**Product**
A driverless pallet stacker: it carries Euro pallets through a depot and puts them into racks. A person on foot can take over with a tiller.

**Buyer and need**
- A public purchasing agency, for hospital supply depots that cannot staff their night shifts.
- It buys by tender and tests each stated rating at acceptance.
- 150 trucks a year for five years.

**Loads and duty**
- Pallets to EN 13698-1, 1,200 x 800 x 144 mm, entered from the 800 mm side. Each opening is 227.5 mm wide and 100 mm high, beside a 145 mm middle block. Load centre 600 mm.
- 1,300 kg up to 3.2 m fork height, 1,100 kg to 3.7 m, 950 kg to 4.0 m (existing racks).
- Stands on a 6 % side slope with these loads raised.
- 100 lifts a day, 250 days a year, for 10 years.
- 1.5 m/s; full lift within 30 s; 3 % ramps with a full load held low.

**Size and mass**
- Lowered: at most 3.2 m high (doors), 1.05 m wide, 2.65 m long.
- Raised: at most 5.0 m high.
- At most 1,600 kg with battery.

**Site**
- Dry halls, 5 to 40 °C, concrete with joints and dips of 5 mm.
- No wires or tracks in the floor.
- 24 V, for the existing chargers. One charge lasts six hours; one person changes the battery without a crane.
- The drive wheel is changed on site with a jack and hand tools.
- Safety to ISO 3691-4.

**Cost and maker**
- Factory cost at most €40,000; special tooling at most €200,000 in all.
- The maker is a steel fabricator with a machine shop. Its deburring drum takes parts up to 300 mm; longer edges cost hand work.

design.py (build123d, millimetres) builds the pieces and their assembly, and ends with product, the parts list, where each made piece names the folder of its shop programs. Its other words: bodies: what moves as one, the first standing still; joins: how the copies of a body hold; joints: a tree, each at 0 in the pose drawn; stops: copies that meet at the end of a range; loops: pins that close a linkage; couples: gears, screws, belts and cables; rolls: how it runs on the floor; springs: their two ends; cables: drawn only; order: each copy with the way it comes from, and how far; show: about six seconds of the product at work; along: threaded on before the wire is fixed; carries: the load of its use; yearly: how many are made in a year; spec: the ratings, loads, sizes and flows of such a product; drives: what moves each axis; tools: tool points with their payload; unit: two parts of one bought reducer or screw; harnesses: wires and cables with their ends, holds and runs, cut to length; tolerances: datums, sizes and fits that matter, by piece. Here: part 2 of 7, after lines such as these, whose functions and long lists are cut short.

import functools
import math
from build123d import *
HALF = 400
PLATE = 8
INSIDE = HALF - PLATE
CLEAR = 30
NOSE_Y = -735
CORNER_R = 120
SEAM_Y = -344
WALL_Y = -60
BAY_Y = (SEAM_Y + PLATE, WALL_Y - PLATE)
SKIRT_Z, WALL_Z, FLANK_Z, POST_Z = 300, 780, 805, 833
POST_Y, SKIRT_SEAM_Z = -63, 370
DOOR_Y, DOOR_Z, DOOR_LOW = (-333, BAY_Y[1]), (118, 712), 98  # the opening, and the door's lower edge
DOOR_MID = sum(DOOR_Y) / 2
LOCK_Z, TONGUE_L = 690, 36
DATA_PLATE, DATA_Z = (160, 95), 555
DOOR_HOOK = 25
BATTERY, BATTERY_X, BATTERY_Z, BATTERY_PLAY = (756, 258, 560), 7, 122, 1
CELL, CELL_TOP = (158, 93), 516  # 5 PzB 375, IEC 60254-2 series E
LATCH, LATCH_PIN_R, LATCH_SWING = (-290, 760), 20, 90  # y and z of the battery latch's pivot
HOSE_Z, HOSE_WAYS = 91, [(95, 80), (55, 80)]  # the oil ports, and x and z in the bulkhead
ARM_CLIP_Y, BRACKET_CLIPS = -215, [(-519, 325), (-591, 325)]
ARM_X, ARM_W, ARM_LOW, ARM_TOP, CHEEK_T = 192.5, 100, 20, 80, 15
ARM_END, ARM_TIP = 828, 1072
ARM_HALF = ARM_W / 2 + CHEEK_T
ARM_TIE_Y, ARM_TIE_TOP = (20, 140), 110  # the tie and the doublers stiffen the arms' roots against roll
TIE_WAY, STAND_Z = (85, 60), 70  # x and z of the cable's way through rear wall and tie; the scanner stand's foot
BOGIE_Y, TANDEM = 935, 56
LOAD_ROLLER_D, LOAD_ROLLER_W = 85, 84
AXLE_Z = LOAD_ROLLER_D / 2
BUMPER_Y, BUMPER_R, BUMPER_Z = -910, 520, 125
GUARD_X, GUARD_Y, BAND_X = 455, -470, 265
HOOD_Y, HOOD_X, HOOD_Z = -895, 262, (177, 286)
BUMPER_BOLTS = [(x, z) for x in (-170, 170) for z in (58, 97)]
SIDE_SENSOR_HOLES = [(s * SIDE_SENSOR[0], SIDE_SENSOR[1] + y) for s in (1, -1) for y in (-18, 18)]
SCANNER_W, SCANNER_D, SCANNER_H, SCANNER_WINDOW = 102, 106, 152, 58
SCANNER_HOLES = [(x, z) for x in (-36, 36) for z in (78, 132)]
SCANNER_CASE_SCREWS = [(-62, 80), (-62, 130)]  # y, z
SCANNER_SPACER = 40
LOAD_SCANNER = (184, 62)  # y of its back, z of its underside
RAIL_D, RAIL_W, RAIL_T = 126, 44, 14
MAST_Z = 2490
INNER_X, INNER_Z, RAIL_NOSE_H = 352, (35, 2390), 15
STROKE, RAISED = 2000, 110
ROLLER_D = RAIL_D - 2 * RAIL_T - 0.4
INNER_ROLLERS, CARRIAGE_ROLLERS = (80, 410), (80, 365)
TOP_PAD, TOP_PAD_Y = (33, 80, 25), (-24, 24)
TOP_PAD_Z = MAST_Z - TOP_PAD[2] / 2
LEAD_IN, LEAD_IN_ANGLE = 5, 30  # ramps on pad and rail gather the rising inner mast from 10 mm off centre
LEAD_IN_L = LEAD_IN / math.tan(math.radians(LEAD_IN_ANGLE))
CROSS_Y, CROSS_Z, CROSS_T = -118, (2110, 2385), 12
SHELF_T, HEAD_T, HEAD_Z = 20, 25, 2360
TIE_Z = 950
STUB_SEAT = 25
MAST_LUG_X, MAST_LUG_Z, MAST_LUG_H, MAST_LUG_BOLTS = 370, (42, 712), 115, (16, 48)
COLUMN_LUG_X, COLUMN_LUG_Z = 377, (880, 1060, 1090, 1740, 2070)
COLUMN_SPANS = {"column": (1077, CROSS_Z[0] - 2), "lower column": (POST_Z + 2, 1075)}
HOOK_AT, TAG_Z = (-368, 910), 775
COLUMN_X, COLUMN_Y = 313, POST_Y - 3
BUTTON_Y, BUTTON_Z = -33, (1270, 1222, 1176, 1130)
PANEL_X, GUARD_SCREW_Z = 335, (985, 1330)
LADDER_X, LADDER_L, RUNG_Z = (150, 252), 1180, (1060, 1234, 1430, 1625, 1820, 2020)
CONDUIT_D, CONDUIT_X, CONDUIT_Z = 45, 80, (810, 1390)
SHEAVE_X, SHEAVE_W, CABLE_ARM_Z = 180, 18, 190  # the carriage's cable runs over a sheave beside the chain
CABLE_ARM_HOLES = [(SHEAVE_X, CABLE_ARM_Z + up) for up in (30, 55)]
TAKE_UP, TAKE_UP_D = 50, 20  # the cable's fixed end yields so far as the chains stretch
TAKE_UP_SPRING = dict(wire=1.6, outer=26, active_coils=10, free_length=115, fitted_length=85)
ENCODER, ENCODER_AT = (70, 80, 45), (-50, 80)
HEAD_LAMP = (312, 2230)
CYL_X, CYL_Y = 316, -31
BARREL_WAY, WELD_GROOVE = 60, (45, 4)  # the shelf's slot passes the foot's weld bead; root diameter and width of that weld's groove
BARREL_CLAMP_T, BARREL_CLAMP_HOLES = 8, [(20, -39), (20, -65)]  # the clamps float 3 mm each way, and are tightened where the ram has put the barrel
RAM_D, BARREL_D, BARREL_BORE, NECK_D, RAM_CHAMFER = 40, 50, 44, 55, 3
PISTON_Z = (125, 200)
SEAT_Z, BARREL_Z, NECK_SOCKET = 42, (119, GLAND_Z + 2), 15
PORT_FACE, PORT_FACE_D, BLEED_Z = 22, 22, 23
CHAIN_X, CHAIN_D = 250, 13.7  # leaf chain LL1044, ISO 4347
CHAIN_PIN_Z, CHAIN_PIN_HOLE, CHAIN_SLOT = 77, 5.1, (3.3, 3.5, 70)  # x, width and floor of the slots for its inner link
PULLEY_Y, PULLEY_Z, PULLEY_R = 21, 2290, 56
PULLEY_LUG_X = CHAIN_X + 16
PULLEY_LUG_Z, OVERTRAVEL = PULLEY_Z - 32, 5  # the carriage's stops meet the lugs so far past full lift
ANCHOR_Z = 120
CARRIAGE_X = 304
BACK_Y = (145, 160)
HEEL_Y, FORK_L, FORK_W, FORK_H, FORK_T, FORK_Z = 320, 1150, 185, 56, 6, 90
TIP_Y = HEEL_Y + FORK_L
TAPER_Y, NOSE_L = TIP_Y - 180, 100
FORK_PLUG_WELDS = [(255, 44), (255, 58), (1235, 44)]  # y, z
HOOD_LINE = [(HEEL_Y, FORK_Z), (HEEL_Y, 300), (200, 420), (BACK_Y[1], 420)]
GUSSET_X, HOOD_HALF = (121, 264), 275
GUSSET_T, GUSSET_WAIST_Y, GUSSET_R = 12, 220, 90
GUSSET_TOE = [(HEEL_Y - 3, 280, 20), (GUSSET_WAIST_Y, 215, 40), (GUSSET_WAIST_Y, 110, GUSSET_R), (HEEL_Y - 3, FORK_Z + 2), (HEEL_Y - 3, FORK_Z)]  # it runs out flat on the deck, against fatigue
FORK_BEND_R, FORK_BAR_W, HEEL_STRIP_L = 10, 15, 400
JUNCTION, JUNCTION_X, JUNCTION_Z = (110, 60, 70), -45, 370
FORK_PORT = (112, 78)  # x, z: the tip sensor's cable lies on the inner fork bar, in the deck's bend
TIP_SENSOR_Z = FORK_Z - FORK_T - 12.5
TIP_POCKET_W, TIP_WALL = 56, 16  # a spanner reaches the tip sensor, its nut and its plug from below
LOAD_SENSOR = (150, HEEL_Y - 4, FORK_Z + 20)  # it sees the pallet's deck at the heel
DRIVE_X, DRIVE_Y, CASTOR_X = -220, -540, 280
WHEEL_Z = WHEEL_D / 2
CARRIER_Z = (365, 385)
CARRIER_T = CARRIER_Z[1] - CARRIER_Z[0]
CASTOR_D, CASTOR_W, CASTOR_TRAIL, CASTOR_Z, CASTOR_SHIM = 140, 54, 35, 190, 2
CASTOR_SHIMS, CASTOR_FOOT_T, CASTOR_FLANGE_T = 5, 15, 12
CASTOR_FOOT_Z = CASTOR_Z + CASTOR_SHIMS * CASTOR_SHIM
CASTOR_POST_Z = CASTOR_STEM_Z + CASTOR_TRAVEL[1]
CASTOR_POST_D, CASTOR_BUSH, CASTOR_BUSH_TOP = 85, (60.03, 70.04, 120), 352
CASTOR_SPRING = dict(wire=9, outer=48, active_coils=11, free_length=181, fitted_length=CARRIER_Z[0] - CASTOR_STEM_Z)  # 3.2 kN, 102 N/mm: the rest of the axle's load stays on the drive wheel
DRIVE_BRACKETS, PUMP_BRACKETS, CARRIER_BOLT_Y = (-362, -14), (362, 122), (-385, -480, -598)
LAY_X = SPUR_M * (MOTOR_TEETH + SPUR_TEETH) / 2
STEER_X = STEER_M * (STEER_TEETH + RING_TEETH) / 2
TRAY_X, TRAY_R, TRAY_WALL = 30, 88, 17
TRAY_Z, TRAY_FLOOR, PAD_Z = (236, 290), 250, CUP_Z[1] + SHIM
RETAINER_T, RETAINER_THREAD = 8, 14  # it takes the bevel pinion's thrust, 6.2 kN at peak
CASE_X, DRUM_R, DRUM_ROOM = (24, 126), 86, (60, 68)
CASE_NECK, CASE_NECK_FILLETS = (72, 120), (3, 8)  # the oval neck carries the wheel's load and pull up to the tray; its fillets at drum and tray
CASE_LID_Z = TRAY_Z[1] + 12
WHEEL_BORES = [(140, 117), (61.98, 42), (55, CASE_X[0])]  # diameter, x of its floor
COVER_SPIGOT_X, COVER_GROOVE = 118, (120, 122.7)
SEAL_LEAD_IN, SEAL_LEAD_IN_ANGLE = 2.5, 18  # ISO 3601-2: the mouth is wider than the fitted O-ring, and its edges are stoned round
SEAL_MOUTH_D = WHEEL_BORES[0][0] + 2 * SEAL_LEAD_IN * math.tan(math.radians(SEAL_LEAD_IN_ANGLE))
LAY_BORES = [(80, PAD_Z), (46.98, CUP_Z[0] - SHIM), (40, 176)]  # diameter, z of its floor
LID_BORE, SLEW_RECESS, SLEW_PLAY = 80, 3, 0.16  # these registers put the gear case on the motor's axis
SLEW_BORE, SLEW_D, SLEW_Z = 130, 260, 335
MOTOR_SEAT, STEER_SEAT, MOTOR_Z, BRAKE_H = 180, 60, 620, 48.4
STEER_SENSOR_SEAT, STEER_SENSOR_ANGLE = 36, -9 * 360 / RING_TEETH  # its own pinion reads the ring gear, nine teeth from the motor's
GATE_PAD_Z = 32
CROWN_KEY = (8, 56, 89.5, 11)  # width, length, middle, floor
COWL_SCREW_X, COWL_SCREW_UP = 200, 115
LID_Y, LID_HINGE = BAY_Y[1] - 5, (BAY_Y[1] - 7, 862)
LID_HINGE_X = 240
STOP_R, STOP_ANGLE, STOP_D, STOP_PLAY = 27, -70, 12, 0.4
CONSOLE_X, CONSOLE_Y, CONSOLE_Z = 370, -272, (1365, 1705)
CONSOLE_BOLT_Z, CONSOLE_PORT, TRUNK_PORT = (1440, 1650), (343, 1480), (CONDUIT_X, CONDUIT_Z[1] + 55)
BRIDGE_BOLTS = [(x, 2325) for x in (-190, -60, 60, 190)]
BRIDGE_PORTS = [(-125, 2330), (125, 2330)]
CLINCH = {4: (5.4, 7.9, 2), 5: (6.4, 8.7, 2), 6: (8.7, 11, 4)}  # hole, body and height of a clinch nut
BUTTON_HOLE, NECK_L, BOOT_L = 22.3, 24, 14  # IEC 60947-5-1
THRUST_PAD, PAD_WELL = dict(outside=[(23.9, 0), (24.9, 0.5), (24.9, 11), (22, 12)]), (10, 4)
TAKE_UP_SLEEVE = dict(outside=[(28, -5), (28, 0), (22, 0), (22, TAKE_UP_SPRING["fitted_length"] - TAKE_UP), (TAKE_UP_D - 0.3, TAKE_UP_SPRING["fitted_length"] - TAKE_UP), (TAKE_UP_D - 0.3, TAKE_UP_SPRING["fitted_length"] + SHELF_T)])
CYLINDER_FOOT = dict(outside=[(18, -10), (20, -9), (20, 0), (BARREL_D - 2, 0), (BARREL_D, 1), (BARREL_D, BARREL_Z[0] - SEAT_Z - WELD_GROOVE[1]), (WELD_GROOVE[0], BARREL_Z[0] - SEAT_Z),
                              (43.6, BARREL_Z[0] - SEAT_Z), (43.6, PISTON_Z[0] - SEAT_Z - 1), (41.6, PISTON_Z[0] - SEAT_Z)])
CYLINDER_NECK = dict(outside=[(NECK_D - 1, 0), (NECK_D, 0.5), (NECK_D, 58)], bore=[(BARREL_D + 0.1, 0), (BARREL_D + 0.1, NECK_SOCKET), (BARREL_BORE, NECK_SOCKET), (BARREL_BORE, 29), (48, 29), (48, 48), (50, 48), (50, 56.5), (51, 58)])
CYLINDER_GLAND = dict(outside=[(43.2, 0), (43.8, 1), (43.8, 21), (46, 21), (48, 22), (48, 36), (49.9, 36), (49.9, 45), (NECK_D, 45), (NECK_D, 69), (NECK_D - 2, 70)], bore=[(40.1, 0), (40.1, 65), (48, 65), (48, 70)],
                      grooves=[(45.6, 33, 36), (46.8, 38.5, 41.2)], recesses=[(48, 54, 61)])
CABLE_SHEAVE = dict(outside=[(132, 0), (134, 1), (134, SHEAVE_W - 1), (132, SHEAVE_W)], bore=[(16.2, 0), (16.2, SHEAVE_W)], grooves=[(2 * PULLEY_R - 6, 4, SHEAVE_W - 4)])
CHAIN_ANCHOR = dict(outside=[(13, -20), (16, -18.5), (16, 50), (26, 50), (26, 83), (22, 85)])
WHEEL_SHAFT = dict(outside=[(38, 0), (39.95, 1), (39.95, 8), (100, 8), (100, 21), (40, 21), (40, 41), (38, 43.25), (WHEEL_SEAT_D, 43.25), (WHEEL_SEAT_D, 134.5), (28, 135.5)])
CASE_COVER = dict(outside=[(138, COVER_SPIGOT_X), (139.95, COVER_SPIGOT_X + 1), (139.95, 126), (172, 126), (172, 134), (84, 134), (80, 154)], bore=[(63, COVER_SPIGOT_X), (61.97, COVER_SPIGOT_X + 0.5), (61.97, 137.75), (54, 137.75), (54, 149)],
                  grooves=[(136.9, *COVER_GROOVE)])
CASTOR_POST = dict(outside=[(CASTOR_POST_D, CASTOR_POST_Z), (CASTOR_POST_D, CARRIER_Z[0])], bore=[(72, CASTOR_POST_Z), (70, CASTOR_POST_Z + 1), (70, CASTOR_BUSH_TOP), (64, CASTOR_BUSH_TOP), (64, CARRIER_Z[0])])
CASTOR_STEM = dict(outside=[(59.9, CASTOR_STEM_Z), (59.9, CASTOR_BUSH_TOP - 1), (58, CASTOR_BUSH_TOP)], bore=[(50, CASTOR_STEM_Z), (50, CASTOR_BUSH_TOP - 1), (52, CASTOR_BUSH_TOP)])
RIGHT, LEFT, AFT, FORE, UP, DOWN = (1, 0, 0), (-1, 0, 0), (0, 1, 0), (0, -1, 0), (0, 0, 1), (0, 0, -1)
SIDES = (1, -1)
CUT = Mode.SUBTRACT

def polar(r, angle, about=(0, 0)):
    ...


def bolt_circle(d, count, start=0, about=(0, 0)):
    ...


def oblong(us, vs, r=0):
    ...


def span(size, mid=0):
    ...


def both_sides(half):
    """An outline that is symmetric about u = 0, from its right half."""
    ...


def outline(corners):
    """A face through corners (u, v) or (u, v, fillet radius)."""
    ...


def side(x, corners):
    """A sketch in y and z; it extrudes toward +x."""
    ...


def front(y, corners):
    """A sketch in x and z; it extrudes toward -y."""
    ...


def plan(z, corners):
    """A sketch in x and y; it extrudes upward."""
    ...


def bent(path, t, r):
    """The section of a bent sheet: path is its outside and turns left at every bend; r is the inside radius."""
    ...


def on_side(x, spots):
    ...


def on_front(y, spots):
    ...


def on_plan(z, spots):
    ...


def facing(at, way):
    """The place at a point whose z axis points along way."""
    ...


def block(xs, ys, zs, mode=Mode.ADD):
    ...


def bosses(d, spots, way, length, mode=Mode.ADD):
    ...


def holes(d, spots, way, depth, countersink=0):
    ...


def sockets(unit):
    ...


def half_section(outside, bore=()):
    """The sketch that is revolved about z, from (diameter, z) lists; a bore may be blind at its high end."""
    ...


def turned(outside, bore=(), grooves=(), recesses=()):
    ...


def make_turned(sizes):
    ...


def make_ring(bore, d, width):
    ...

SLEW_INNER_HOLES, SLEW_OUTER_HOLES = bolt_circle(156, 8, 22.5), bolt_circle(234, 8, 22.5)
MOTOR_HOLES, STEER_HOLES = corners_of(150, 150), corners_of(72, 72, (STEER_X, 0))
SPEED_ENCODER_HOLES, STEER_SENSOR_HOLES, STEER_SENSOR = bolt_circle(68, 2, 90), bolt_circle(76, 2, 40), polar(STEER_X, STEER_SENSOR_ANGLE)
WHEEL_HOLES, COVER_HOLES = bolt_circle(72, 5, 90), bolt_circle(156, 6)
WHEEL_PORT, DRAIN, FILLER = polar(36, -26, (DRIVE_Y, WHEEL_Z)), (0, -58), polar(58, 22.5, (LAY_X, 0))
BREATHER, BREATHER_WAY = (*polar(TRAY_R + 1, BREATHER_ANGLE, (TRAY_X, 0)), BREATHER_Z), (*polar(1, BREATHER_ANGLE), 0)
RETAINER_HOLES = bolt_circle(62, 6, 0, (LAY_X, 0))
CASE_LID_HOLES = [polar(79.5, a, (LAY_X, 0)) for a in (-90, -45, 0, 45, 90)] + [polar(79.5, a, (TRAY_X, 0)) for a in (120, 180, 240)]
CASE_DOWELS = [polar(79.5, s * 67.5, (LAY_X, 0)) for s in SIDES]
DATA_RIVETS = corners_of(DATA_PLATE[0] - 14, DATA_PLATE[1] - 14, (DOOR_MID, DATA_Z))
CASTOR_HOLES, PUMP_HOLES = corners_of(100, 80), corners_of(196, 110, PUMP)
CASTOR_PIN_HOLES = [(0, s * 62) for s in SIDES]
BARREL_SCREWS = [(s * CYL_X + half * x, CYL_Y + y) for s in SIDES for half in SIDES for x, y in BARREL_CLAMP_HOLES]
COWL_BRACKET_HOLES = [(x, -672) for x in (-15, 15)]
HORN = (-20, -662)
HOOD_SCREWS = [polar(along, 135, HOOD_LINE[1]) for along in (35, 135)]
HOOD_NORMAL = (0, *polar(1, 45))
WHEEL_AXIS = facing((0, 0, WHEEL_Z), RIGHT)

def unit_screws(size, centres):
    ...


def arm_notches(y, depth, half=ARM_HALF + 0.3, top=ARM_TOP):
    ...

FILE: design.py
def make_battery_latch():  # it hangs across the battery's end, and swings aft to free it
    half = LATCH_SWING / 2 - math.degrees(STOP_PLAY / LATCH_PIN_R)
    with BuildPart() as latch:
        bosses(64, [(0, 0, 0)], RIGHT, PLATE)
        extrude(side(0, oblong(span(40), (-130, 0), 12)), PLATE)
        with BuildSketch(Plane.YZ):
            SlotArc(Edge.make_three_point_arc(*[polar(LATCH_PIN_R, 90 + k * half) for k in (1, 0, -1)]), 6 + 2 * STOP_PLAY)
        extrude(amount=PLATE, both=True, mode=CUT)
        holes(10.2, [(0, 0, 0)], RIGHT, PLATE)
    return latch.part


def carrier_bracket(nose):
    with BuildPart() as bracket:
        extrude(side(-10, [(SEAM_Y, 170), (SEAM_Y, CARRIER_Z[0]), (-620, CARRIER_Z[0]), *nose, (-400, 170, 10)]), 20)
        holes(10, [(0, y, CARRIER_Z[0]) for y in CARRIER_BOLT_Y], DOWN, 26)
    return bracket.part


def make_outer_bracket():
    return carrier_bracket([(-620, 315, 10)])


def make_inner_bracket():  # it reaches to the skirt's nose
    with BuildPart() as bracket:
        add(carrier_bracket([(NOSE_Y + PLATE, SKIRT_Z - 6), (NOSE_Y + PLATE, 250), (-520, 250, 40)]))
        holes(5, on_side(-10, BRACKET_CLIPS), RIGHT, 20)
    return bracket.part


def make_cylinder_seat():
    with BuildPart() as seat:
        extrude(plan(CLEAR, oblong((ARM_X + ARM_HALF - CYL_X, INSIDE - CYL_X), (WALL_Y, -2))), SEAT_Z - CLEAR)
        holes(20.5, [(0, CYL_Y, CLEAR)], UP, SEAT_Z - CLEAR)
    return seat.part


def make_arm_bar():
    with BuildPart() as bar:
        block(span(ARM_W), (BAY_Y[0], ARM_END), (ARM_LOW, ARM_TOP))
        holes(5, [(0, ARM_CLIP_Y, ARM_TOP)], DOWN, 12)  # hose clip
    return bar.part


def make_arm_tie():
    with BuildPart() as tie:
        block(span(2 * (ARM_X - ARM_HALF)), ARM_TIE_Y, (ARM_LOW, ARM_TIE_TOP))
        holes(5, on_plan(ARM_TIE_TOP, unit_screws(ENCODER, [ENCODER_AT])), DOWN, 12)
        holes(25, on_front(ARM_TIE_Y[0], [TIE_WAY]), AFT, ARM_TIE_Y[1] - ARM_TIE_Y[0])
    return tie.part


def make_arm_doubler():
    with BuildPart() as doubler:
        block(span(ARM_W), (WALL_Y, ARM_TIE_Y[1]), (ARM_TOP, ARM_TIE_TOP))
    return doubler.part


def make_arm_cheek():
    with BuildPart() as cheek:
        extrude(side(-CHEEK_T / 2, [(BAY_Y[0], ARM_LOW), (1010, ARM_LOW, 40), (ARM_TIP, 42, 6), (ARM_TIP, 74, 8), (ARM_END, 74), (ARM_END - 20, ARM_TOP), (BAY_Y[0], ARM_TOP)]), CHEEK_T)
        holes(20, [(-CHEEK_T / 2, BOGIE_Y, AXLE_Z)], RIGHT, CHEEK_T)
        holes(6, [(0, BOGIE_Y, AXLE_Z)], UP, ARM_TOP - AXLE_Z)  # set screw for the bogie pin
    return cheek.part


def make_arm_nose():
    with BuildPart() as nose:
        block(span(ARM_W), (ARM_TIP - 27, ARM_TIP - 2), (45, 70))
    return nose.part


def make_bogie_plate():
    with BuildPart() as plate:
        extrude(side(-3, oblong(span(2 * (BOGIE_Y - ARM_END - 2)), span(44), 2)), 6)
        holes(19.97, on_side(-3, [(-TANDEM, 0), (TANDEM, 0)]), RIGHT, 6)
        holes(20.1, [(-3, 0, 0)], RIGHT, 6)
    return plate.part


def make_load_roller():
    w = LOAD_ROLLER_W
    return make_turned(dict(outside=[(LOAD_ROLLER_D, 0, 3), (LOAD_ROLLER_D, w, 3)], bore=[(46.98, 0), (46.98, 14), (41, 14), (41, w - 14), (46.98, w - 14), (46.98, w)]))


def make_scanner_stand():
    y, z = LOAD_SCANNER
    with BuildPart() as stand:
        extrude(side(-60, bent([(ARM_TIE_Y[1], STAND_Z), (y, STAND_Z), (y, z + SCANNER_H)], 6, 10)), 120)
        holes(6.6, [(x, y, z + up) for x, up in SCANNER_HOLES], FORE, 6)
    return stand.part


def make_battery_door():
    with BuildPart() as door:
        extrude(side(-HALF - 3, [(DOOR_Y[0] - 4, DOOR_LOW, 8), (DOOR_Y[1] + 4, DOOR_LOW, 8), (DOOR_Y[1] + 4, DOOR_Z[1] + 4, 22), (DOOR_Y[0] - 4, DOOR_Z[1] + 4, 22)]), 3)
        holes(BUTTON_HOLE, [(-HALF, DOOR_MID, LOCK_Z)], LEFT, 3)
        holes(3.1, on_side(-HALF, DATA_RIVETS), LEFT, 3)
    return door.part


def make_data_plate():
    with BuildPart() as plate:
        extrude(side(-HALF - 4, oblong(span(DATA_PLATE[0], DOOR_MID), span(DATA_PLATE[1], DATA_Z), 4)), 1)
        holes(3.1, on_side(-HALF - 3, DATA_RIVETS), LEFT, 1)
    return plate.part


def make_door_hook():  # it straddles the sill, and catches the unlocked door at a tilt of 5 degrees
    with BuildPart() as hook:
        extrude(front(120, [(0, 0), (DOOR_HOOK, 0), (DOOR_HOOK, 3), (3, 3), (3, DOOR_HOOK), (0, DOOR_HOOK)]), 240)
    return hook.part


def make_door_lug():  # they keep the shut door from lifting or sliding in its opening
    with BuildPart() as lug:
        block((0, PLATE), span(40), (-20, 0))
    return lug.part


def make_door_lock():
    with BuildPart() as lock:
        turned([(22, -11), (22, 0), (30, 0), (30, 4, 2)])
        block(span(12), span(2), (1, 4), CUT)
        block(span(8), span(8), (-14.5, -11))  # the square that turns the tongue
        holes(6, [(0, 0, -14.5)], UP, 12)
    return lock.part


def make_lock_tongue():
    with BuildPart() as tongue:
        extrude(plan(-15, oblong(span(20), (-10, TONGUE_L), 6)), 4)
        extrude(plan(-15, oblong(span(8.3), span(8.3))), 4, mode=CUT)
    return tongue.part


def make_battery():  # a row of eight cells and a row of four; the poles end 11 mm under the rim
    (length, width, height), (long, short) = BATTERY, CELL
    rows = [[(short * (k - 3.5), short / 2) for k in range(8)], [(4 * short - long * (3.5 - k), -long / 2) for k in range(4)]]
    with BuildPart() as battery:
        extrude(plan(0, oblong(span(length), span(width), 6)), height)
        block(span(length - 6), span(width - 6), (CELL_TOP, height), CUT)
        for row, s in zip(rows, SIDES):
            bosses(34, [(x, y + 25 * s, CELL_TOP) for x, y in row[:-1]] + [(row[-1][0] - 15, 100 * s, CELL_TOP)], UP, 12)  # filler caps
            for (x, y), (next_x, _) in zip(row, row[1:]):
                block((x + 15, next_x - 15), span(22, y - 20 * s), (CELL_TOP, CELL_TOP + 10))  # insulated cell links
        holes(25, [(-length / 2, 0, height - 20)], RIGHT, length)  # lifting eyes
        sockets("Battery")
    return battery.part


# ---------------------------------------------------------------- bumper

def bumper_plate(z):
    """The plate round the skirt: an arc in front, and a guard at each corner."""
    centre = BUMPER_Y + BUMPER_R
    apex = centre - BUMPER_R / math.cos(math.radians(24))
    corner = apex + GUARD_X * math.tan(math.radians(24))
    return plan(z, both_sides([(0, apex, BUMPER_R), (GUARD_X, corner, 110), (GUARD_X, GUARD_Y - 25, 25), (HALF + 1, GUARD_Y), (HALF + 1, NOSE_Y - 1, CORNER_R + 1)]))


def make_bumper_sole():
    with BuildPart() as sole:
        extrude(bumper_plate(CLEAR), PLATE)
    return sole.part


def make_bumper_deck():
    with BuildPart() as deck:
        extrude(bumper_plate(BUMPER_Z - PLATE), PLATE)
        holes(5.5, on_plan(BUMPER_Z, SIDE_SENSOR_HOLES), DOWN, PLATE)
    return deck.part


def make_guard_fin():
    with BuildPart() as fin:
        extrude(bumper_plate(-PLATE / 2), PLATE)
        block((-GUARD_X, BAND_X), (BUMPER_Y, 0), span(PLATE), CUT)
    return fin.part


def make_guard_post():
    with BuildPart() as post:
        bosses(20, [(0, 0, 0)], UP, (BUMPER_Z - CLEAR - 3 * PLATE) / 2)
    return post.part


def rolled_band(y, r, t, half_angle, zs, mode=Mode.ADD):
    """A plate rolled to the outside radius r, with its crown at y."""
    section = Pos(0, y + r, 0) * Rot(0, 0, -90 - half_angle) * (Plane.XZ * outline(oblong((r - t, r), zs)))
    revolve(section, Axis((0, y + r, 0), UP), 2 * half_angle, mode=mode)


def make_bumper_band():
    with BuildPart() as band:
        rolled_band(BUMPER_Y + 1, BUMPER_R - 1, 6, math.degrees(math.asin(BAND_X / BUMPER_R)), (CLEAR + PLATE, BUMPER_Z - PLATE))
    return band.part


def make_bumper_block():
    with BuildPart() as piece:
        block(span(30), (NOSE_Y - 30, NOSE_Y), (0, BUMPER_Z - CLEAR - 2 * PLATE))
        holes(12, [(0, NOSE_Y, z - CLEAR - PLATE) for _, z in BUMPER_BOLTS[:2]], FORE, 30)
    return piece.part


HOOD_R = (HOOD_X ** 2 + (NOSE_Y - HOOD_Y) ** 2) / (2 * (NOSE_Y - HOOD_Y))


def make_scanner_hood():
    with BuildPart() as hood:
        rolled_band(HOOD_Y, HOOD_R, 4, math.degrees(math.asin(HOOD_X / HOOD_R)) - 0.7, HOOD_Z)
        rolled_band(HOOD_Y - 1, HOOD_R + 1, 6, 5.5, (236, 276), CUT)  # window on the scanner's status lamps
    return hood.part


def make_hood_roof():
    with BuildPart() as roof:
        bosses(2 * HOOD_R + 6, [(0, HOOD_Y + HOOD_R, HOOD_Z[1])], UP, 4)
        block(span(2 * HALF), (NOSE_Y - 1, 0), (0, FLANK_Z), CUT)
        holes(24, [(0, HOOD_Y + 25, HOOD_Z[1])], UP, 4)
        for s in SIDES:
            extrude(plan(HOOD_Z[1], oblong(span(14, s * 110), span(36, NOSE_Y - 45), 6)), 4, mode=CUT)  # vents
    return roof.part


def make_scanner_spacer():
    return make_ring(7, 12, SCANNER_SPACER)


def make_scanner():
    with BuildPart() as body:
        extrude(plan(SCANNER_WINDOW, both_sides([(SCANNER_W / 2, -SCANNER_D, 30), (SCANNER_W / 2, 0, 3)])), SCANNER_H - SCANNER_WINDOW)
        holes(6, on_front(0, SCANNER_HOLES), FORE, 12)
        for s in SIDES:
            heads = on_side(s * SCANNER_W / 2, SCANNER_CASE_SCREWS)
            bosses(9, heads, (s, 0, 0), 2)
            holes(4, heads, (s, 0, 0), 2)
        sockets("Scanner")
    return body.part


def make_scanner_window():
    with BuildPart() as window:
        with Locations((0, -SCANNER_D + 50, SCANNER_WINDOW / 2)):
            Cone(36, 47, SCANNER_WINDOW)
    return window.part


def make_side_sensor():
    with BuildPart() as sensor:
        extrude(plan(-14, oblong(span(40), span(54), 8)), 14)
        bosses(38, [(0, 0, -14)], DOWN, 16)  # its window
        holes(5, [(0, -18, 0), (0, 18, 0)], DOWN, 12)
        sockets("Side sensor")
    return sensor.part


# ---------------------------------------------------------------- mast

def rail(z0, z1):
    """A rolled mast channel with its back on y = 0."""
    d, w, t = RAIL_D / 2, RAIL_W, RAIL_T
    extrude(plan(z0, both_sides([(d, 0), (d, w), (d - t, w), (d - t, t)])), z1 - z0)


def make_outer_rail():
    with BuildPart() as piece:
        rail(CLEAR, MAST_Z)
        holes(6.6, [(x, 0, TOP_PAD_Z) for x in TOP_PAD_Y], AFT, RAIL_T, countersink=13.44)
    return piece.part


def make_top_pad():  # it guides the inner rail's back at the outer mast's head
    thick, width, height = TOP_PAD
    with BuildPart() as pad:
        extrude(side(-width / 2, [(0, -height / 2), (thick - LEAD_IN, -height / 2), (thick, LEAD_IN_L - height / 2), (thick, height / 2), (0, height / 2)]), width)
        holes(6, [(x, 0, 0) for x in TOP_PAD_Y], AFT, 20)
    return pad.part


def make_thrust_pad():
    with BuildPart() as pad:
        turned(**THRUST_PAD)
        holes(PAD_WELL[0], [(0, 0, PAD_WELL[1])], UP, 10)
        holes(5.5, [(0, 0, 0)], UP, PAD_WELL[1])
    return pad.part


def make_inner_rail():
    with BuildPart() as piece:
        rail(*INNER_Z)
        holes(STUB_SEAT, [(0, 0, z) for z in INNER_ROLLERS], AFT, RAIL_T)
    return piece.part


def make_rail_nose():  # it is welded from inside the channel, so that the back stays smooth for the top pad
    with BuildPart() as nose:
        extrude(side(-RAIL_D / 2, [(0, 0), (RAIL_T, 0), (RAIL_T, RAIL_NOSE_H), (LEAD_IN, RAIL_NOSE_H), (0, RAIL_NOSE_H - LEAD_IN_L)]), RAIL_D)
    return nose.part


def make_mast_cheek():
    with BuildPart() as cheek:
        y = CROSS_Y - CROSS_T
        extrude(side(-CROSS_T / 2, [(0, CROSS_Z[0]), (0, MAST_Z), (-55, MAST_Z, 10), (-72, MAST_Z - 20, 10), (y - 14, MAST_Z - 20, 10), (y - 14, CROSS_Z[1] - 90, 200), (y, CROSS_Z[0])]), CROSS_T)
        holes(26, [(-CROSS_T / 2, -33, MAST_Z - 32)], RIGHT, CROSS_T)  # crane eye
    return cheek.part


def make_mast_crossmember():
    with BuildPart() as plate:
        extrude(front(CROSS_Y, oblong(span(2 * (HALF - CROSS_T)), CROSS_Z)), CROSS_T)
        extrude(front(CROSS_Y, oblong(span(64, 30), span(42, 2180), 20)), CROSS_T, mode=CUT)
        holes(BUTTON_HOLE, [(s * HEAD_LAMP[0], CROSS_Y, HEAD_LAMP[1]) for s in SIDES], FORE, CROSS_T)
        holes(9, on_front(CROSS_Y, BRIDGE_BOLTS), FORE, CROSS_T)
        holes(40, on_front(CROSS_Y, BRIDGE_PORTS), FORE, CROSS_T)
    return plate.part


def make_mast_shelf():
    x = HALF - CROSS_T
    with BuildPart() as shelf:
        extrude(plan(CROSS_Z[0], oblong((-x, x), (CROSS_Y, -10))), SHELF_T)
        for s in SIDES:
            extrude(plan(CROSS_Z[0], oblong(span(BARREL_WAY, s * CYL_X), (CYL_Y - BARREL_WAY / 2, BARREL_WAY), BARREL_WAY / 2)), SHELF_T, mode=CUT)
        holes(8, on_plan(CROSS_Z[0], BARREL_SCREWS), UP, SHELF_T)
        holes(17, [(s * CHAIN_X, PULLEY_Y - PULLEY_R, CROSS_Z[0]) for s in SIDES], UP, SHELF_T)
        holes(TAKE_UP_D, [(SHEAVE_X, PULLEY_Y - PULLEY_R, CROSS_Z[0])], UP, SHELF_T)
        extrude(plan(CROSS_Z[0], oblong((115, 205), (CROSS_Y - 20, -58), 12)), SHELF_T, mode=CUT)  # cable way
    return shelf.part


def make_barrel_clamp():  # two of these steady a cylinder on the shelf
    with BuildPart() as clamp:
        extrude(plan(-BARREL_CLAMP_T / 2, oblong((1, 38), (-80, 20), 4)), BARREL_CLAMP_T)
        holes(BARREL_D + 0.4, [(0, 0, -BARREL_CLAMP_T / 2)], UP, BARREL_CLAMP_T)
        holes(14, on_plan(-BARREL_CLAMP_T / 2, BARREL_CLAMP_HOLES), UP, BARREL_CLAMP_T)
    return clamp.part


def make_mast_tie():
    with BuildPart() as tie:
        extrude(front(WALL_Y, both_sides([(INSIDE - 1, WALL_Z + 2), (INSIDE - 1, POST_Z - 3), (COLUMN_X - 2, POST_Z - 3), (COLUMN_X - 2, TIE_Z, 8)])), PLATE)
        holes(5, [(s * LID_HINGE_X + x, WALL_Y, LID_HINGE[1] + 24) for s in SIDES for x in (-16, 16)], FORE, PLATE)
    return tie.part


def make_mast_lug():
    with BuildPart() as lug:
        block(span(30), (WALL_Y, 0), (0, MAST_LUG_H))
        holes(12, [(0, WALL_Y, z) for z in MAST_LUG_BOLTS], AFT, 28)
    return lug.part


def make_column_lug():
    with BuildPart() as lug:
        block(span(30), (POST_Y, 0), span(20))
        holes(6, [(0, POST_Y, 0)], AFT, 14)
    return lug.part


def make_ladder_stile():
    with BuildPart() as stile:
        block(span(20), span(20), (0, LADDER_L))
        block(span(16), span(16), (0, LADDER_L), CUT)
    return stile.part


def make_ladder_rung():
    with BuildPart() as rung:
        block((LADDER_X[0] + 10, LADDER_X[1] - 10), (WALL_Y, WALL_Y + 5), span(30))
    return rung.part


def make_conduit():
    return make_ring(CONDUIT_D - 6, CONDUIT_D, CONDUIT_Z[1] - CONDUIT_Z[0])


def make_cable_arm():
    with BuildPart() as arm:
        extrude(side(-18, bent([(PULLEY_Y + PULLEY_R - 16, CABLE_ARM_Z), (BACK_Y[0], CABLE_ARM_Z), (BACK_Y[0], CABLE_ARM_Z + 68)], 6, 8)), 36)
        holes(6.6, [(0, BACK_Y[0], z) for _, z in CABLE_ARM_HOLES], FORE, 6)
        holes(16, [(0, PULLEY_Y + PULLEY_R, CABLE_ARM_Z)], UP, 6)
    return arm.part


def make_sheave_lug():
    with BuildPart() as lug:
        extrude(side(0, [(PULLEY_Y - 20, HEAD_Z), (PULLEY_Y - 20, PULLEY_Z - 20, 15), (PULLEY_Y + 20, PULLEY_Z - 20, 15), (PULLEY_Y + 20, HEAD_Z)]), 12)
        holes(10, [(0, PULLEY_Y, PULLEY_Z)], RIGHT, 12)
    return lug.part


def make_cable_sheave():
    return make_turned(CABLE_SHEAVE)


def make_sheave_bush():
    return make_flanged_bush(10.1, 16, 22, 3, SHEAVE_W + 1)


def make_cable_gland():
    with BuildPart() as gland:
        turned([(16, -8), (16, 0), (19, 0), (19, 18, 4)], [(6.4, -8), (6.4, 18)])
        extrude(plan(0, bolt_circle(23, 6)), 5)
        holes(6.4, [(0, 0, 0)], UP, 5)
    return gland.part


def make_tension_sleeve():
    top = TAKE_UP_SLEEVE["outside"][-1][1]
    with BuildPart() as sleeve:
        turned(**TAKE_UP_SLEEVE)
        holes(12, [(0, 0, top)], DOWN, top + 5)
        holes(16, [(0, 0, top)], DOWN, 12)  # M16 x 1.5 for the cable gland, EN 60423
    return sleeve.part


def make_tension_spring():
    return make_ring(TAKE_UP_SPRING["outer"] - 2 * TAKE_UP_SPRING["wire"], TAKE_UP_SPRING["outer"], TAKE_UP_SPRING["fitted_length"])


def make_inner_head():
    x = PULLEY_LUG_X + 15
    with BuildPart() as head:
        extrude(plan(HEAD_Z, both_sides([(INNER_X, -70, 15), (INNER_X, 0), (x, 0), (x, 60, 5)])), HEAD_T)
        holes(13.5, [(s * CYL_X, CYL_Y, HEAD_Z) for s in SIDES], UP, HEAD_T)
    return head.part


def make_head_gusset():
    with BuildPart() as gusset:
        extrude(side(-5, [(0, HEAD_Z), (-55, HEAD_Z), (-55, HEAD_Z - 15), (-12, HEAD_Z - 85), (0, HEAD_Z - 85)]), 10)
    return gusset.part


def make_inner_tie():
    with BuildPart() as tie:
        block(span(2 * (INNER_X - RAIL_W)), (0, 12), (200, 300))
    return tie.part


def make_pulley_lug():
    with BuildPart() as lug:
        extrude(side(-7.5, [(-50, HEAD_Z), (PULLEY_Y - 30, PULLEY_LUG_Z, 20), (54, PULLEY_LUG_Z, 6), (54, HEAD_Z)]), 15)
        holes(STUB_SEAT, [(-7.5, PULLEY_Y, PULLEY_Z)], RIGHT, 15)
    return lug.part


def make_mast_roller():
    return make_turned(dict(outside=[(ROLLER_D, 4, 1), (ROLLER_D, 31.5, 2)], bore=[(56.1, 4), (56.1, 12), (62.1, 12), (62.1, 19), (56.1, 19), (56.1, 31.5)]))


def make_mast_roller_hub():
    return make_turned(dict(outside=[(56, 5), (56, 12.05), (62, 12.05), (62, 18.95), (56, 18.95), (56, 26)], bore=[(35, 5), (35, 26)]))


def make_cylinder_barrel():
    return make_ring(BARREL_BORE, BARREL_D, BARREL_Z[1] - BARREL_Z[0])


def make_cylinder_foot():
    with BuildPart() as foot:
        turned(**CYLINDER_FOOT)
        holes(8.5, [(0, 0, PISTON_Z[0] - SEAT_Z)], DOWN, PISTON_Z[0] - HOSE_Z + 6)
        holes(PORT_FACE_D, [(0, -PORT_FACE, HOSE_Z - SEAT_Z)], FORE, BARREL_D / 2)
        holes(16, [(0, -PORT_FACE, HOSE_Z - SEAT_Z)], AFT, 12)  # oil port M16 x 1.5, ISO 9974-1
        holes(7, [(0, -BARREL_D / 2, HOSE_Z - SEAT_Z)], AFT, BARREL_D / 2)
    return foot.part


def make_cylinder_neck():
    with BuildPart() as neck:
        turned(**CYLINDER_NECK)
        holes(10, [(0, 0, BLEED_Z)], FORE, NECK_D / 2)
    return neck.part


def make_cylinder_gland():
    with BuildPart() as gland:
        turned(**CYLINDER_GLAND)
        for s in SIDES:
            holes(4.5, [(s * NECK_D / 2, 0, 49.5)], (-s, 0, 0), 4)  # for a hook spanner
    return gland.part


def make_ram():
    with BuildPart() as ram:
        bosses(RAM_D, [(0, 0, PISTON_Z[1])], UP, HEAD_Z - PISTON_Z[1])
        chamfer(ram.edges().filter_by(GeomType.CIRCLE), RAM_CHAMFER)  # leads the seals on
        holes(20, [(0, 0, PISTON_Z[1])], UP, 30)
        holes(12, [(0, 0, HEAD_Z)], DOWN, 26)
    return ram.part


def make_burst_valve():
    with BuildPart() as valve:
        turned([(16, -10), (16, 0), (20, 0), (20, 25)])
        extrude(plan(13, bolt_circle(25, 6)), 10)
        holes(7, [(0, 0, -10)], UP, 35)
    return valve.part


def make_chain_anchor():
    x, width, floor = CHAIN_SLOT
    with BuildPart() as anchor:
        turned(**CHAIN_ANCHOR)
        holes(CHAIN_PIN_HOLE, [(-13, 0, CHAIN_PIN_Z)], RIGHT, 26)
        for s in SIDES:
            block(span(width, s * x), span(26), (floor, floor + 20), CUT)
    return anchor.part


def make_chain_pin():
    with BuildPart() as pin:
        turned([(4, -31), (5.08, -30.4), (5.08, 0), (8, 0), (8, 2, 0.5)])
        holes(1.6, [(0, -3, -27.5)], AFT, 6)
    return pin.part


def on_column(piece, levels):
    low, high = COLUMN_SPANS[piece]
    return [z for z in levels if low < z < high]


def column_cover(piece):
    low, high = COLUMN_SPANS[piece]
    extrude(plan(low, bent([(COLUMN_X, COLUMN_Y), (HALF, COLUMN_Y), (HALF, -1)], 3, 3)), high - low)
    holes(6.6, [(COLUMN_LUG_X, COLUMN_Y, z) for z in on_column(piece, COLUMN_LUG_Z)], AFT, 3)
    holes(CLINCH[6][0], [(PANEL_X, COLUMN_Y, z) for z in on_column(piece, GUARD_SCREW_Z + CONSOLE_BOLT_Z)], AFT, 3)

def make_right_column():
    with BuildPart() as column:
        column_cover("column")
        holes(BUTTON_HOLE, [(HALF, BUTTON_Y, z) for z in BUTTON_Z], LEFT, 3)
        holes(40, on_front(COLUMN_Y, [CONSOLE_PORT]), AFT, 3)  # clears the console's grommet
    return column.part


def make_right_lower_column():
    with BuildPart() as column:
        column_cover("lower column")
    return column.part


def mirrored(piece):
    with BuildPart() as twin:
        add(piece)
        mirror(about=Plane.YZ, mode=Mode.REPLACE)
    return twin.part


def make_left_column():
    return mirrored(make_right_column())


def make_left_lower_column():
    with BuildPart() as column:
        add(mirrored(make_right_lower_column()))
        holes(CLINCH[6][0], on_front(COLUMN_Y, [HOOK_AT]), AFT, 3)
    return column.part


def make_column_hook():
    with BuildPart() as hook:
        extrude(side(-8, [(0, -7), (0, 7), (-18, 7, 3), (-18, 38, 6), (-32, 38, 6), (-32, -7, 8)]), 16)
        bosses(6, [(0, 0, 0)], AFT, 10)
    return hook.part


def make_mast_tag():
    with BuildPart() as tag:
        extrude(plan(0, oblong(span(25), span(40), 4)), 16)
        chamfer(tag.edges().group_by(Axis.Z)[-1], 1.5)
    return tag.part


def make_mast_guard():
    with BuildPart() as guard:
        extrude(front(COLUMN_Y, oblong(span(2 * PANEL_X + 30), (TIE_Z + 5, CONSOLE_Z[0] - 3), 8)), 4)
        holes(7, [(s * PANEL_X, COLUMN_Y, z) for s in SIDES for z in GUARD_SCREW_Z], FORE, 4)
    return guard.part


def make_notice_plate():
    with BuildPart() as plate:
        extrude(front(COLUMN_Y - 4, oblong((-150, 70), (1178, 1358), 4)), 2)
    return plate.part


# ---------------------------------------------------------------- carriage

def make_carriage_back():
    with BuildPart() as back:
        extrude(front(BACK_Y[1], both_sides([(96, 84, 6), (96, FORK_Z - FORK_H), (CARRIAGE_X, FORK_Z - FORK_H), (CARRIAGE_X, 420, 10), (150, 450, 100)])), BACK_Y[1] - BACK_Y[0])
        arm_notches(BACK_Y[1], BACK_Y[1] - BACK_Y[0], ARM_HALF + 6, FORK_Z - FORK_T)
        holes(6, on_front(BACK_Y[0], CABLE_ARM_HOLES), AFT, BACK_Y[1] - BACK_Y[0])
        holes(8, on_front(BACK_Y[0], [(s * FORK_PORT[0], FORK_PORT[1]) for s in SIDES] + [LOAD_SENSOR[::2]]), AFT, BACK_Y[1] - BACK_Y[0])
        holes(5, on_front(BACK_Y[0], unit_screws(JUNCTION, [(JUNCTION_X, JUNCTION_Z)])), AFT, BACK_Y[1] - BACK_Y[0])
    return back.part


def make_carriage_side():
    with BuildPart() as plate:
        extrude(side(-10, [(22, 48, 20), (BACK_Y[0], 48), (BACK_Y[0], 400), (22, 400, 20)]), 20)
        holes(STUB_SEAT, [(-10, RAIL_D / 2, z) for z in CARRIAGE_ROLLERS], RIGHT, 20)
    return plate.part


def make_carriage_stop():
    top = PULLEY_LUG_Z - STROKE - OVERTRAVEL
    with BuildPart() as stop:
        block(span(15), (22, 52), (top - 50, top))
    return stop.part


def make_sensor_lug():
    x, y, z = LOAD_SENSOR
    with BuildPart() as lug:
        block(span(30, x), (y - 20, y - 10), (FORK_Z, z + 15))
        holes(12, [(x, y - 10, z)], FORE, 10)
    return lug.part


def make_anchor_lug():
    with BuildPart() as lug:
        extrude(plan(ANCHOR_Z, oblong(span(2 * (CARRIAGE_X - 20 - CHAIN_X)), (50, BACK_Y[0]))), SHELF_T)
        holes(17, [(0, PULLEY_Y + PULLEY_R, ANCHOR_Z)], UP, SHELF_T)
    return lug.part


def fork_nose(z):
    """It tapers from the fork's full width, so that no shoulder meets a pallet's block."""
    return plan(z, both_sides([(FORK_W / 2, TIP_Y - NOSE_L), (45, TIP_Y, 30)]))


def make_fork():
    low = FORK_Z - FORK_H
    with BuildPart() as fork:
        extrude(front(TIP_Y - NOSE_L, bent([(FORK_W / 2, low), (FORK_W / 2, FORK_Z), (-FORK_W / 2, FORK_Z), (-FORK_W / 2, low)], FORK_T, FORK_BEND_R)), TIP_Y - NOSE_L - BACK_Y[1])
        with BuildPart():
            extrude(fork_nose(FORK_Z - FORK_T), FORK_T)
            block(span(FORK_W - 40), (TAPER_Y, TIP_Y), (low, FORK_Z), Mode.INTERSECT)  # the deck runs on between the bends
        holes(6, on_side(-FORK_W / 2, FORK_PLUG_WELDS), RIGHT, FORK_W)
        extrude(side(0, [(TAPER_Y, low), (TIP_Y, low), (TIP_Y, low + 30)]), FORK_W, both=True, mode=CUT)
        extrude(plan(low, oblong(span(LOAD_ROLLER_W + 12), (836, 1050), 12)), FORK_H, mode=CUT)  # the load rollers rise through here
    return fork.part


def make_fork_bar():
    with BuildPart() as bar:
        block(span(FORK_BAR_W), (BACK_Y[1], TAPER_Y), (FORK_Z - FORK_H, FORK_Z - FORK_T - FORK_BEND_R))
    return bar.part


def make_heel_strip():  # it joins the fork bar to the deck right under the gusset
    with BuildPart() as strip:
        block(span(FORK_BAR_W - FORK_BEND_R), (BACK_Y[1], BACK_Y[1] + HEEL_STRIP_L), (FORK_Z - FORK_T - FORK_BEND_R, FORK_Z - FORK_T))
    return strip.part


def make_fork_tip():
    with BuildPart() as tip:
        extrude(fork_nose(FORK_Z - FORK_T - 25), 25)
        extrude(plan(FORK_Z - FORK_H, oblong(span(TIP_POCKET_W), (TAPER_Y, TIP_Y - TIP_WALL), 6)), FORK_H, mode=CUT)
        holes(12, [(0, TIP_Y, TIP_SENSOR_Z)], FORE, TIP_WALL)
    return tip.part


def make_barrel_sensor():
    return make_turned(dict(outside=[(12, -45), (12, -1), (10, 0)]))


def make_fork_gusset():
    with BuildPart() as gusset:
        extrude(side(-GUSSET_T / 2, [*bent(HOOD_LINE, 3, 5)[len(HOOD_LINE):-1], *GUSSET_TOE, (BACK_Y[1], FORK_Z)]), GUSSET_T)
        holes(5, on_side(0, HOOD_SCREWS), -Vector(HOOD_NORMAL), 15)
    return gusset.part


HOOD_SECTION = bent([(HEEL_Y, FORK_Z + 2), *HOOD_LINE[1:3], (BACK_Y[1] + 1, HOOD_LINE[3][1])], 3, 5)


def make_carriage_hood():
    with BuildPart() as hood:
        extrude(side(0, HOOD_SECTION), HOOD_HALF, both=True)
        holes(5.5, [p for s in SIDES for p in on_side(s * GUSSET_X[1], HOOD_SCREWS)], -Vector(HOOD_NORMAL), 3)
        extrude(facing((0, *polar(35, 135, HOOD_LINE[1])), HOOD_NORMAL) * plan(-3, oblong(span(140), span(28), 12)), 3, mode=CUT)  # hand slot
        holes(14, [LOAD_SENSOR], AFT, 4)
    return hood.part


def make_hood_side():
    with BuildPart() as sheet:
        extrude(side(-1, [*HOOD_SECTION[:len(HOOD_LINE)], (BACK_Y[1] + 1, FORK_Z + 2)]), 2)
    return sheet.part


# ---------------------------------------------------------------- drive unit

def carrier_plate(brackets):
    """A plate across two brackets, with its outer front corner cut to clear the cowl."""
    s = math.copysign(1, brackets[0])
    outer, inner = brackets[0] + 16 * s, brackets[1] - 16 * s
    extrude(plan(CARRIER_Z[0], [(inner, -690, 5), (outer - 68 * s, -690, 20), (outer, -622, 20), (outer, SEAM_Y - 12, 5), (inner, SEAM_Y - 12, 5)]), CARRIER_T)
    holes(11, [(x, y, CARRIER_Z[1]) for x in brackets for y in CARRIER_BOLT_Y], DOWN, CARRIER_T)
    holes(6, [(s * COWL_SCREW_X + x, y, CARRIER_Z[1]) for x, y in COWL_BRACKET_HOLES], DOWN, CARRIER_T)


def drive_carrier_plate(stock=0):
    """stock: what the laser leaves a side in the three seats."""
    about_axis = lambda spots: [(DRIVE_X + x, DRIVE_Y + y, CARRIER_Z[1]) for x, y in spots]
    with BuildPart() as carrier:
        carrier_plate(DRIVE_BRACKETS)
        for d, spots in ((MOTOR_SEAT - 2 * stock, [(0, 0)]), (STEER_SEAT - 2 * stock, [(STEER_X, 0)]), (STEER_SENSOR_SEAT - 2 * stock, [STEER_SENSOR]),
                         (8, SLEW_OUTER_HOLES), (10, MOTOR_HOLES), (6, STEER_HOLES), (5, [(STEER_SENSOR[0] + x, STEER_SENSOR[1] + y) for x, y in STEER_SENSOR_HOLES])):
            holes(d, about_axis(spots), DOWN, CARRIER_T)
        holes(6, [(*HORN, CARRIER_Z[1])], DOWN, CARRIER_T)
    return carrier.part


def make_drive_carrier():
    with BuildPart() as carrier:
        add(drive_carrier_plate())
        holes(SLEW_D + SLEW_PLAY, [(DRIVE_X, DRIVE_Y, CARRIER_Z[0])], UP, SLEW_RECESS)
    return carrier.part


def make_pump_carrier():
    with BuildPart() as carrier:
        carrier_plate(PUMP_BRACKETS)
        holes(8, on_plan(CARRIER_Z[1], PUMP_HOLES), DOWN, CARRIER_T)
        holes(20, [(CASTOR_X + x, DRIVE_Y + y, CARRIER_Z[1]) for x, y in [(0, 0), *CASTOR_PIN_HOLES]], DOWN, CARRIER_T)  # the post's vent, and the way to the castor's stop screws
    return carrier.part


def make_castor_post():
    return make_turned(CASTOR_POST)


def make_castor_flange():
    with BuildPart() as flange:
        extrude(plan(CASTOR_POST_Z, both_sides([(0, -84, 14), (72, 0, 54), (0, 84, 14)])), CASTOR_FLANGE_T)
        holes(CASTOR_POST_D + 0.4, [(0, 0, CASTOR_POST_Z)], UP, CASTOR_FLANGE_T)
        holes(11, on_plan(CASTOR_POST_Z, CASTOR_PIN_HOLES), UP, CASTOR_FLANGE_T)
    return flange.part


def make_castor_stem():
    return make_turned(CASTOR_STEM)


def make_castor_spring():
    return make_ring(CASTOR_SPRING["outer"] - 2 * CASTOR_SPRING["wire"], CASTOR_SPRING["outer"], CASTOR_SPRING["fitted_length"])


def make_castor_foot():
    with BuildPart() as foot:
        extrude(plan(CASTOR_FOOT_Z, oblong(span(130), span(150), 10)), CASTOR_FOOT_T)
        holes(10, on_plan(CASTOR_FOOT_Z, CASTOR_HOLES), UP, CASTOR_FOOT_T)
        holes(8, on_plan(CASTOR_FOOT_Z, CASTOR_PIN_HOLES), UP, CASTOR_FOOT_T)
    return foot.part


def make_castor_shim():  # one comes out for each 2 mm that the drive tyre wears
    with BuildPart() as shim:
        extrude(plan(CASTOR_Z, oblong(span(130), span(110), 10)), CASTOR_SHIM)
        holes(11, on_plan(CASTOR_Z, CASTOR_HOLES), UP, CASTOR_SHIM)
    return shim.part


def make_castor_plate():
    with BuildPart() as plate:
        extrude(plan(CASTOR_Z - 8, oblong(span(130), span(110), 10)), 8)
        turned([(44, 156), (44, 162), (30, 162), (30, 170), (84, 170), (84, CASTOR_Z - 8)])
        holes(11, on_plan(CASTOR_Z, CASTOR_HOLES), DOWN, 8)
    return plate.part


def make_castor_fork():
    with BuildPart() as fork:
        extrude(side(-36, [(-40, 169.9), (-40, 145), (CASTOR_TRAIL - 14, 52, 12), (CASTOR_TRAIL + 22, 52, 12), (42, 169.9)]), 72)
        block(span(CASTOR_W + 4), span(200), (0, 148), CUT)
        revolve(half_section([(44.1, 155.9), (44.1, 162.1), (30.1, 162.1), (30.1, 170)]), Axis.Z, mode=CUT)
        bosses(20, [(-38, CASTOR_TRAIL, CASTOR_D / 2)], RIGHT, 76)
    return fork.part


def make_castor_wheel():
    w = CASTOR_W / 2
    return make_turned(dict(outside=[(40, -w - 1.8), (40, -w), (CASTOR_D, -w, 6), (CASTOR_D, w, 6), (40, w), (40, w + 1.8)], bore=[(20.1, -w - 1.8), (20.1, w + 1.8)]))


def tray_outline(z, r):
    return plan(z, oblong((TRAY_X - r, LAY_X + r), (-r, r), r))


def gear_case_body(stock=0):
    """The outside of the casting: bevel drum, neck and spur tray. It parts on y = 0; stock stands on the three machined faces, with draft."""
    near, far = CASE_X[0] - stock, CASE_X[1] + stock
    top, draft = TRAY_Z[1] + stock, 2 * bool(stock)
    with BuildPart() as body:
        extrude(tray_outline(TRAY_Z[0] - 1, TRAY_R), top + draft + 2 - TRAY_Z[0])
        extrude(side(0, both_sides([(0, TRAY_Z[0]), (TRAY_R + 1, TRAY_Z[0] + 2), (TRAY_R + 1, top), (0, top + draft)])), 200, both=True, mode=Mode.INTERSECT)
        with BuildPart():
            drum = [(0, 20), (40.5, 20), (44, 42, 4), (DRUM_R, 45, 5), (DRUM_R, far + draft), (0, far + draft)]
            revolve(WHEEL_AXIS * (Plane.XZ * outline(drum)), Axis((0, 0, WHEEL_Z), RIGHT))
            extrude(plan(0, [(near - draft / 2, 0), (near + draft / 2, -90), (far, -90), (far + draft, 0), (far, 90), (near + draft / 2, 90)]), TRAY_Z[0], mode=Mode.INTERSECT)
        with BuildSketch(Pos(LAY_X, 0, WHEEL_Z)):
            Ellipse(CASE_NECK[0] / 2, CASE_NECK[1] / 2)
        extrude(amount=TRAY_FLOOR - WHEEL_Z)
        for root, r in zip(body.edges(Select.NEW).group_by(lambda edge: edge.center().Z > WHEEL_Z + DRUM_R + 1), CASE_NECK_FILLETS):
            fillet(root, r)
    return body.part


def gear_case_room(reach=0):
    """What the core leaves hollow; reach carries it out of the three mouths as prints."""
    with BuildPart() as room:
        extrude(tray_outline(TRAY_FLOOR, TRAY_R - TRAY_WALL), TRAY_Z[1] - TRAY_FLOOR + reach)
        fillet(room.edges().group_by(Axis.Z)[0], 4)
        drum = [(48, CASE_X[0] - reach), (48, DRUM_ROOM[0]), (2 * DRUM_ROOM[1], DRUM_ROOM[0], 5), (2 * DRUM_ROOM[1], CASE_X[1] + reach)]
        revolve(WHEEL_AXIS * half_section(drum), Axis((0, 0, WHEEL_Z), RIGHT))
        bosses(34, [(LAY_X, 0, 170)], UP, 85)
    return room.part


def make_gear_case():
    with BuildPart() as case:
        add(gear_case_body())
        add(gear_case_room(1), mode=CUT)
        for d, x in WHEEL_BORES:
            holes(d, [(x, 0, WHEEL_Z)], RIGHT, CASE_X[1] - x)
        with Locations(facing((CASE_X[1], 0, WHEEL_Z), LEFT)):
            Cone(SEAL_MOUTH_D / 2, WHEEL_BORES[0][0] / 2, SEAL_LEAD_IN, align=(Align.CENTER, Align.CENTER, Align.MIN), mode=CUT)
        for d, z in LAY_BORES:
            holes(d, [(LAY_X, 0, z)], UP, TRAY_Z[1] - z)
        block(CASE_X, span(DRUM_R), (0, GATE_PAD_Z), CUT)  # where the ingate is milled off
        holes(6, on_plan(TRAY_Z[1], CASE_LID_HOLES), DOWN, 16)
        holes(5, on_plan(TRAY_Z[1], CASE_DOWELS), DOWN, 12)
        holes(5, on_plan(PAD_Z, RETAINER_HOLES), DOWN, RETAINER_THREAD)
        holes(6, [(CASE_X[1], y, WHEEL_Z + z) for y, z in COVER_HOLES], LEFT, 15)
        holes(10, [BREATHER], -Vector(BREATHER_WAY), TRAY_WALL + 2)
    return case.part


def make_breather():
    with BuildPart() as breather:
        turned([(9, -9), (10, -8.5), (10, 6), (11, 6), (11, 12, 1)])
        extrude(plan(0, bolt_circle(13.8, 6)), 5)
        holes(4, [(0, 0, -9)], UP, 19)
        holes(2, [(-6, 0, 8)], RIGHT, 12)
    return breather.part


def make_case_lid(stock=0):
    with BuildPart() as lid:
        extrude(plan(TRAY_Z[1], oblong((-91, LAY_X + TRAY_R), (-91, 91), 90)), 12)
        holes(LID_BORE - 2 * stock, [(0, 0, CASE_LID_Z)], DOWN, 12)
        holes(5.02, on_plan(CASE_LID_Z, CASE_DOWELS), DOWN, 12)
        holes(8, on_plan(CASE_LID_Z, SLEW_INNER_HOLES), DOWN, 12)
        holes(10, [(*FILLER, CASE_LID_Z)], DOWN, 12)
        holes(6.6, on_plan(CASE_LID_Z, CASE_LID_HOLES), DOWN, 12, countersink=13.44)
    return lid.part


def make_case_cover():
    with BuildPart() as cover:
        turned(**CASE_COVER)
        holes(6.6, on_plan(CASE_X[1], COVER_HOLES), UP, 8)
        holes(10, [(*DRAIN, CASE_X[1] + 8)], DOWN, CASE_X[1] + 8 - COVER_SPIGOT_X)
    return cover.part


def key_outline(width, length, z, x):
    """A parallel key (DIN 6885 A) or its seat, on the +x side of a shaft along z."""
    return side(x, oblong(span(width), span(length, z), width / 2))


def make_key(width, height, length):
    with BuildPart() as key:
        extrude(key_outline(width, length, 0, 0), height)
    return key.part


def make_wheel_shaft():
    with BuildPart() as shaft:
        turned(**WHEEL_SHAFT)
        holes(12, on_plan(8, WHEEL_HOLES), UP, 13)
        holes(10, [(0, 0, 135.5)], DOWN, 20)
        extrude(key_outline(*CROWN_KEY), 8, mode=CUT)
    return shaft.part
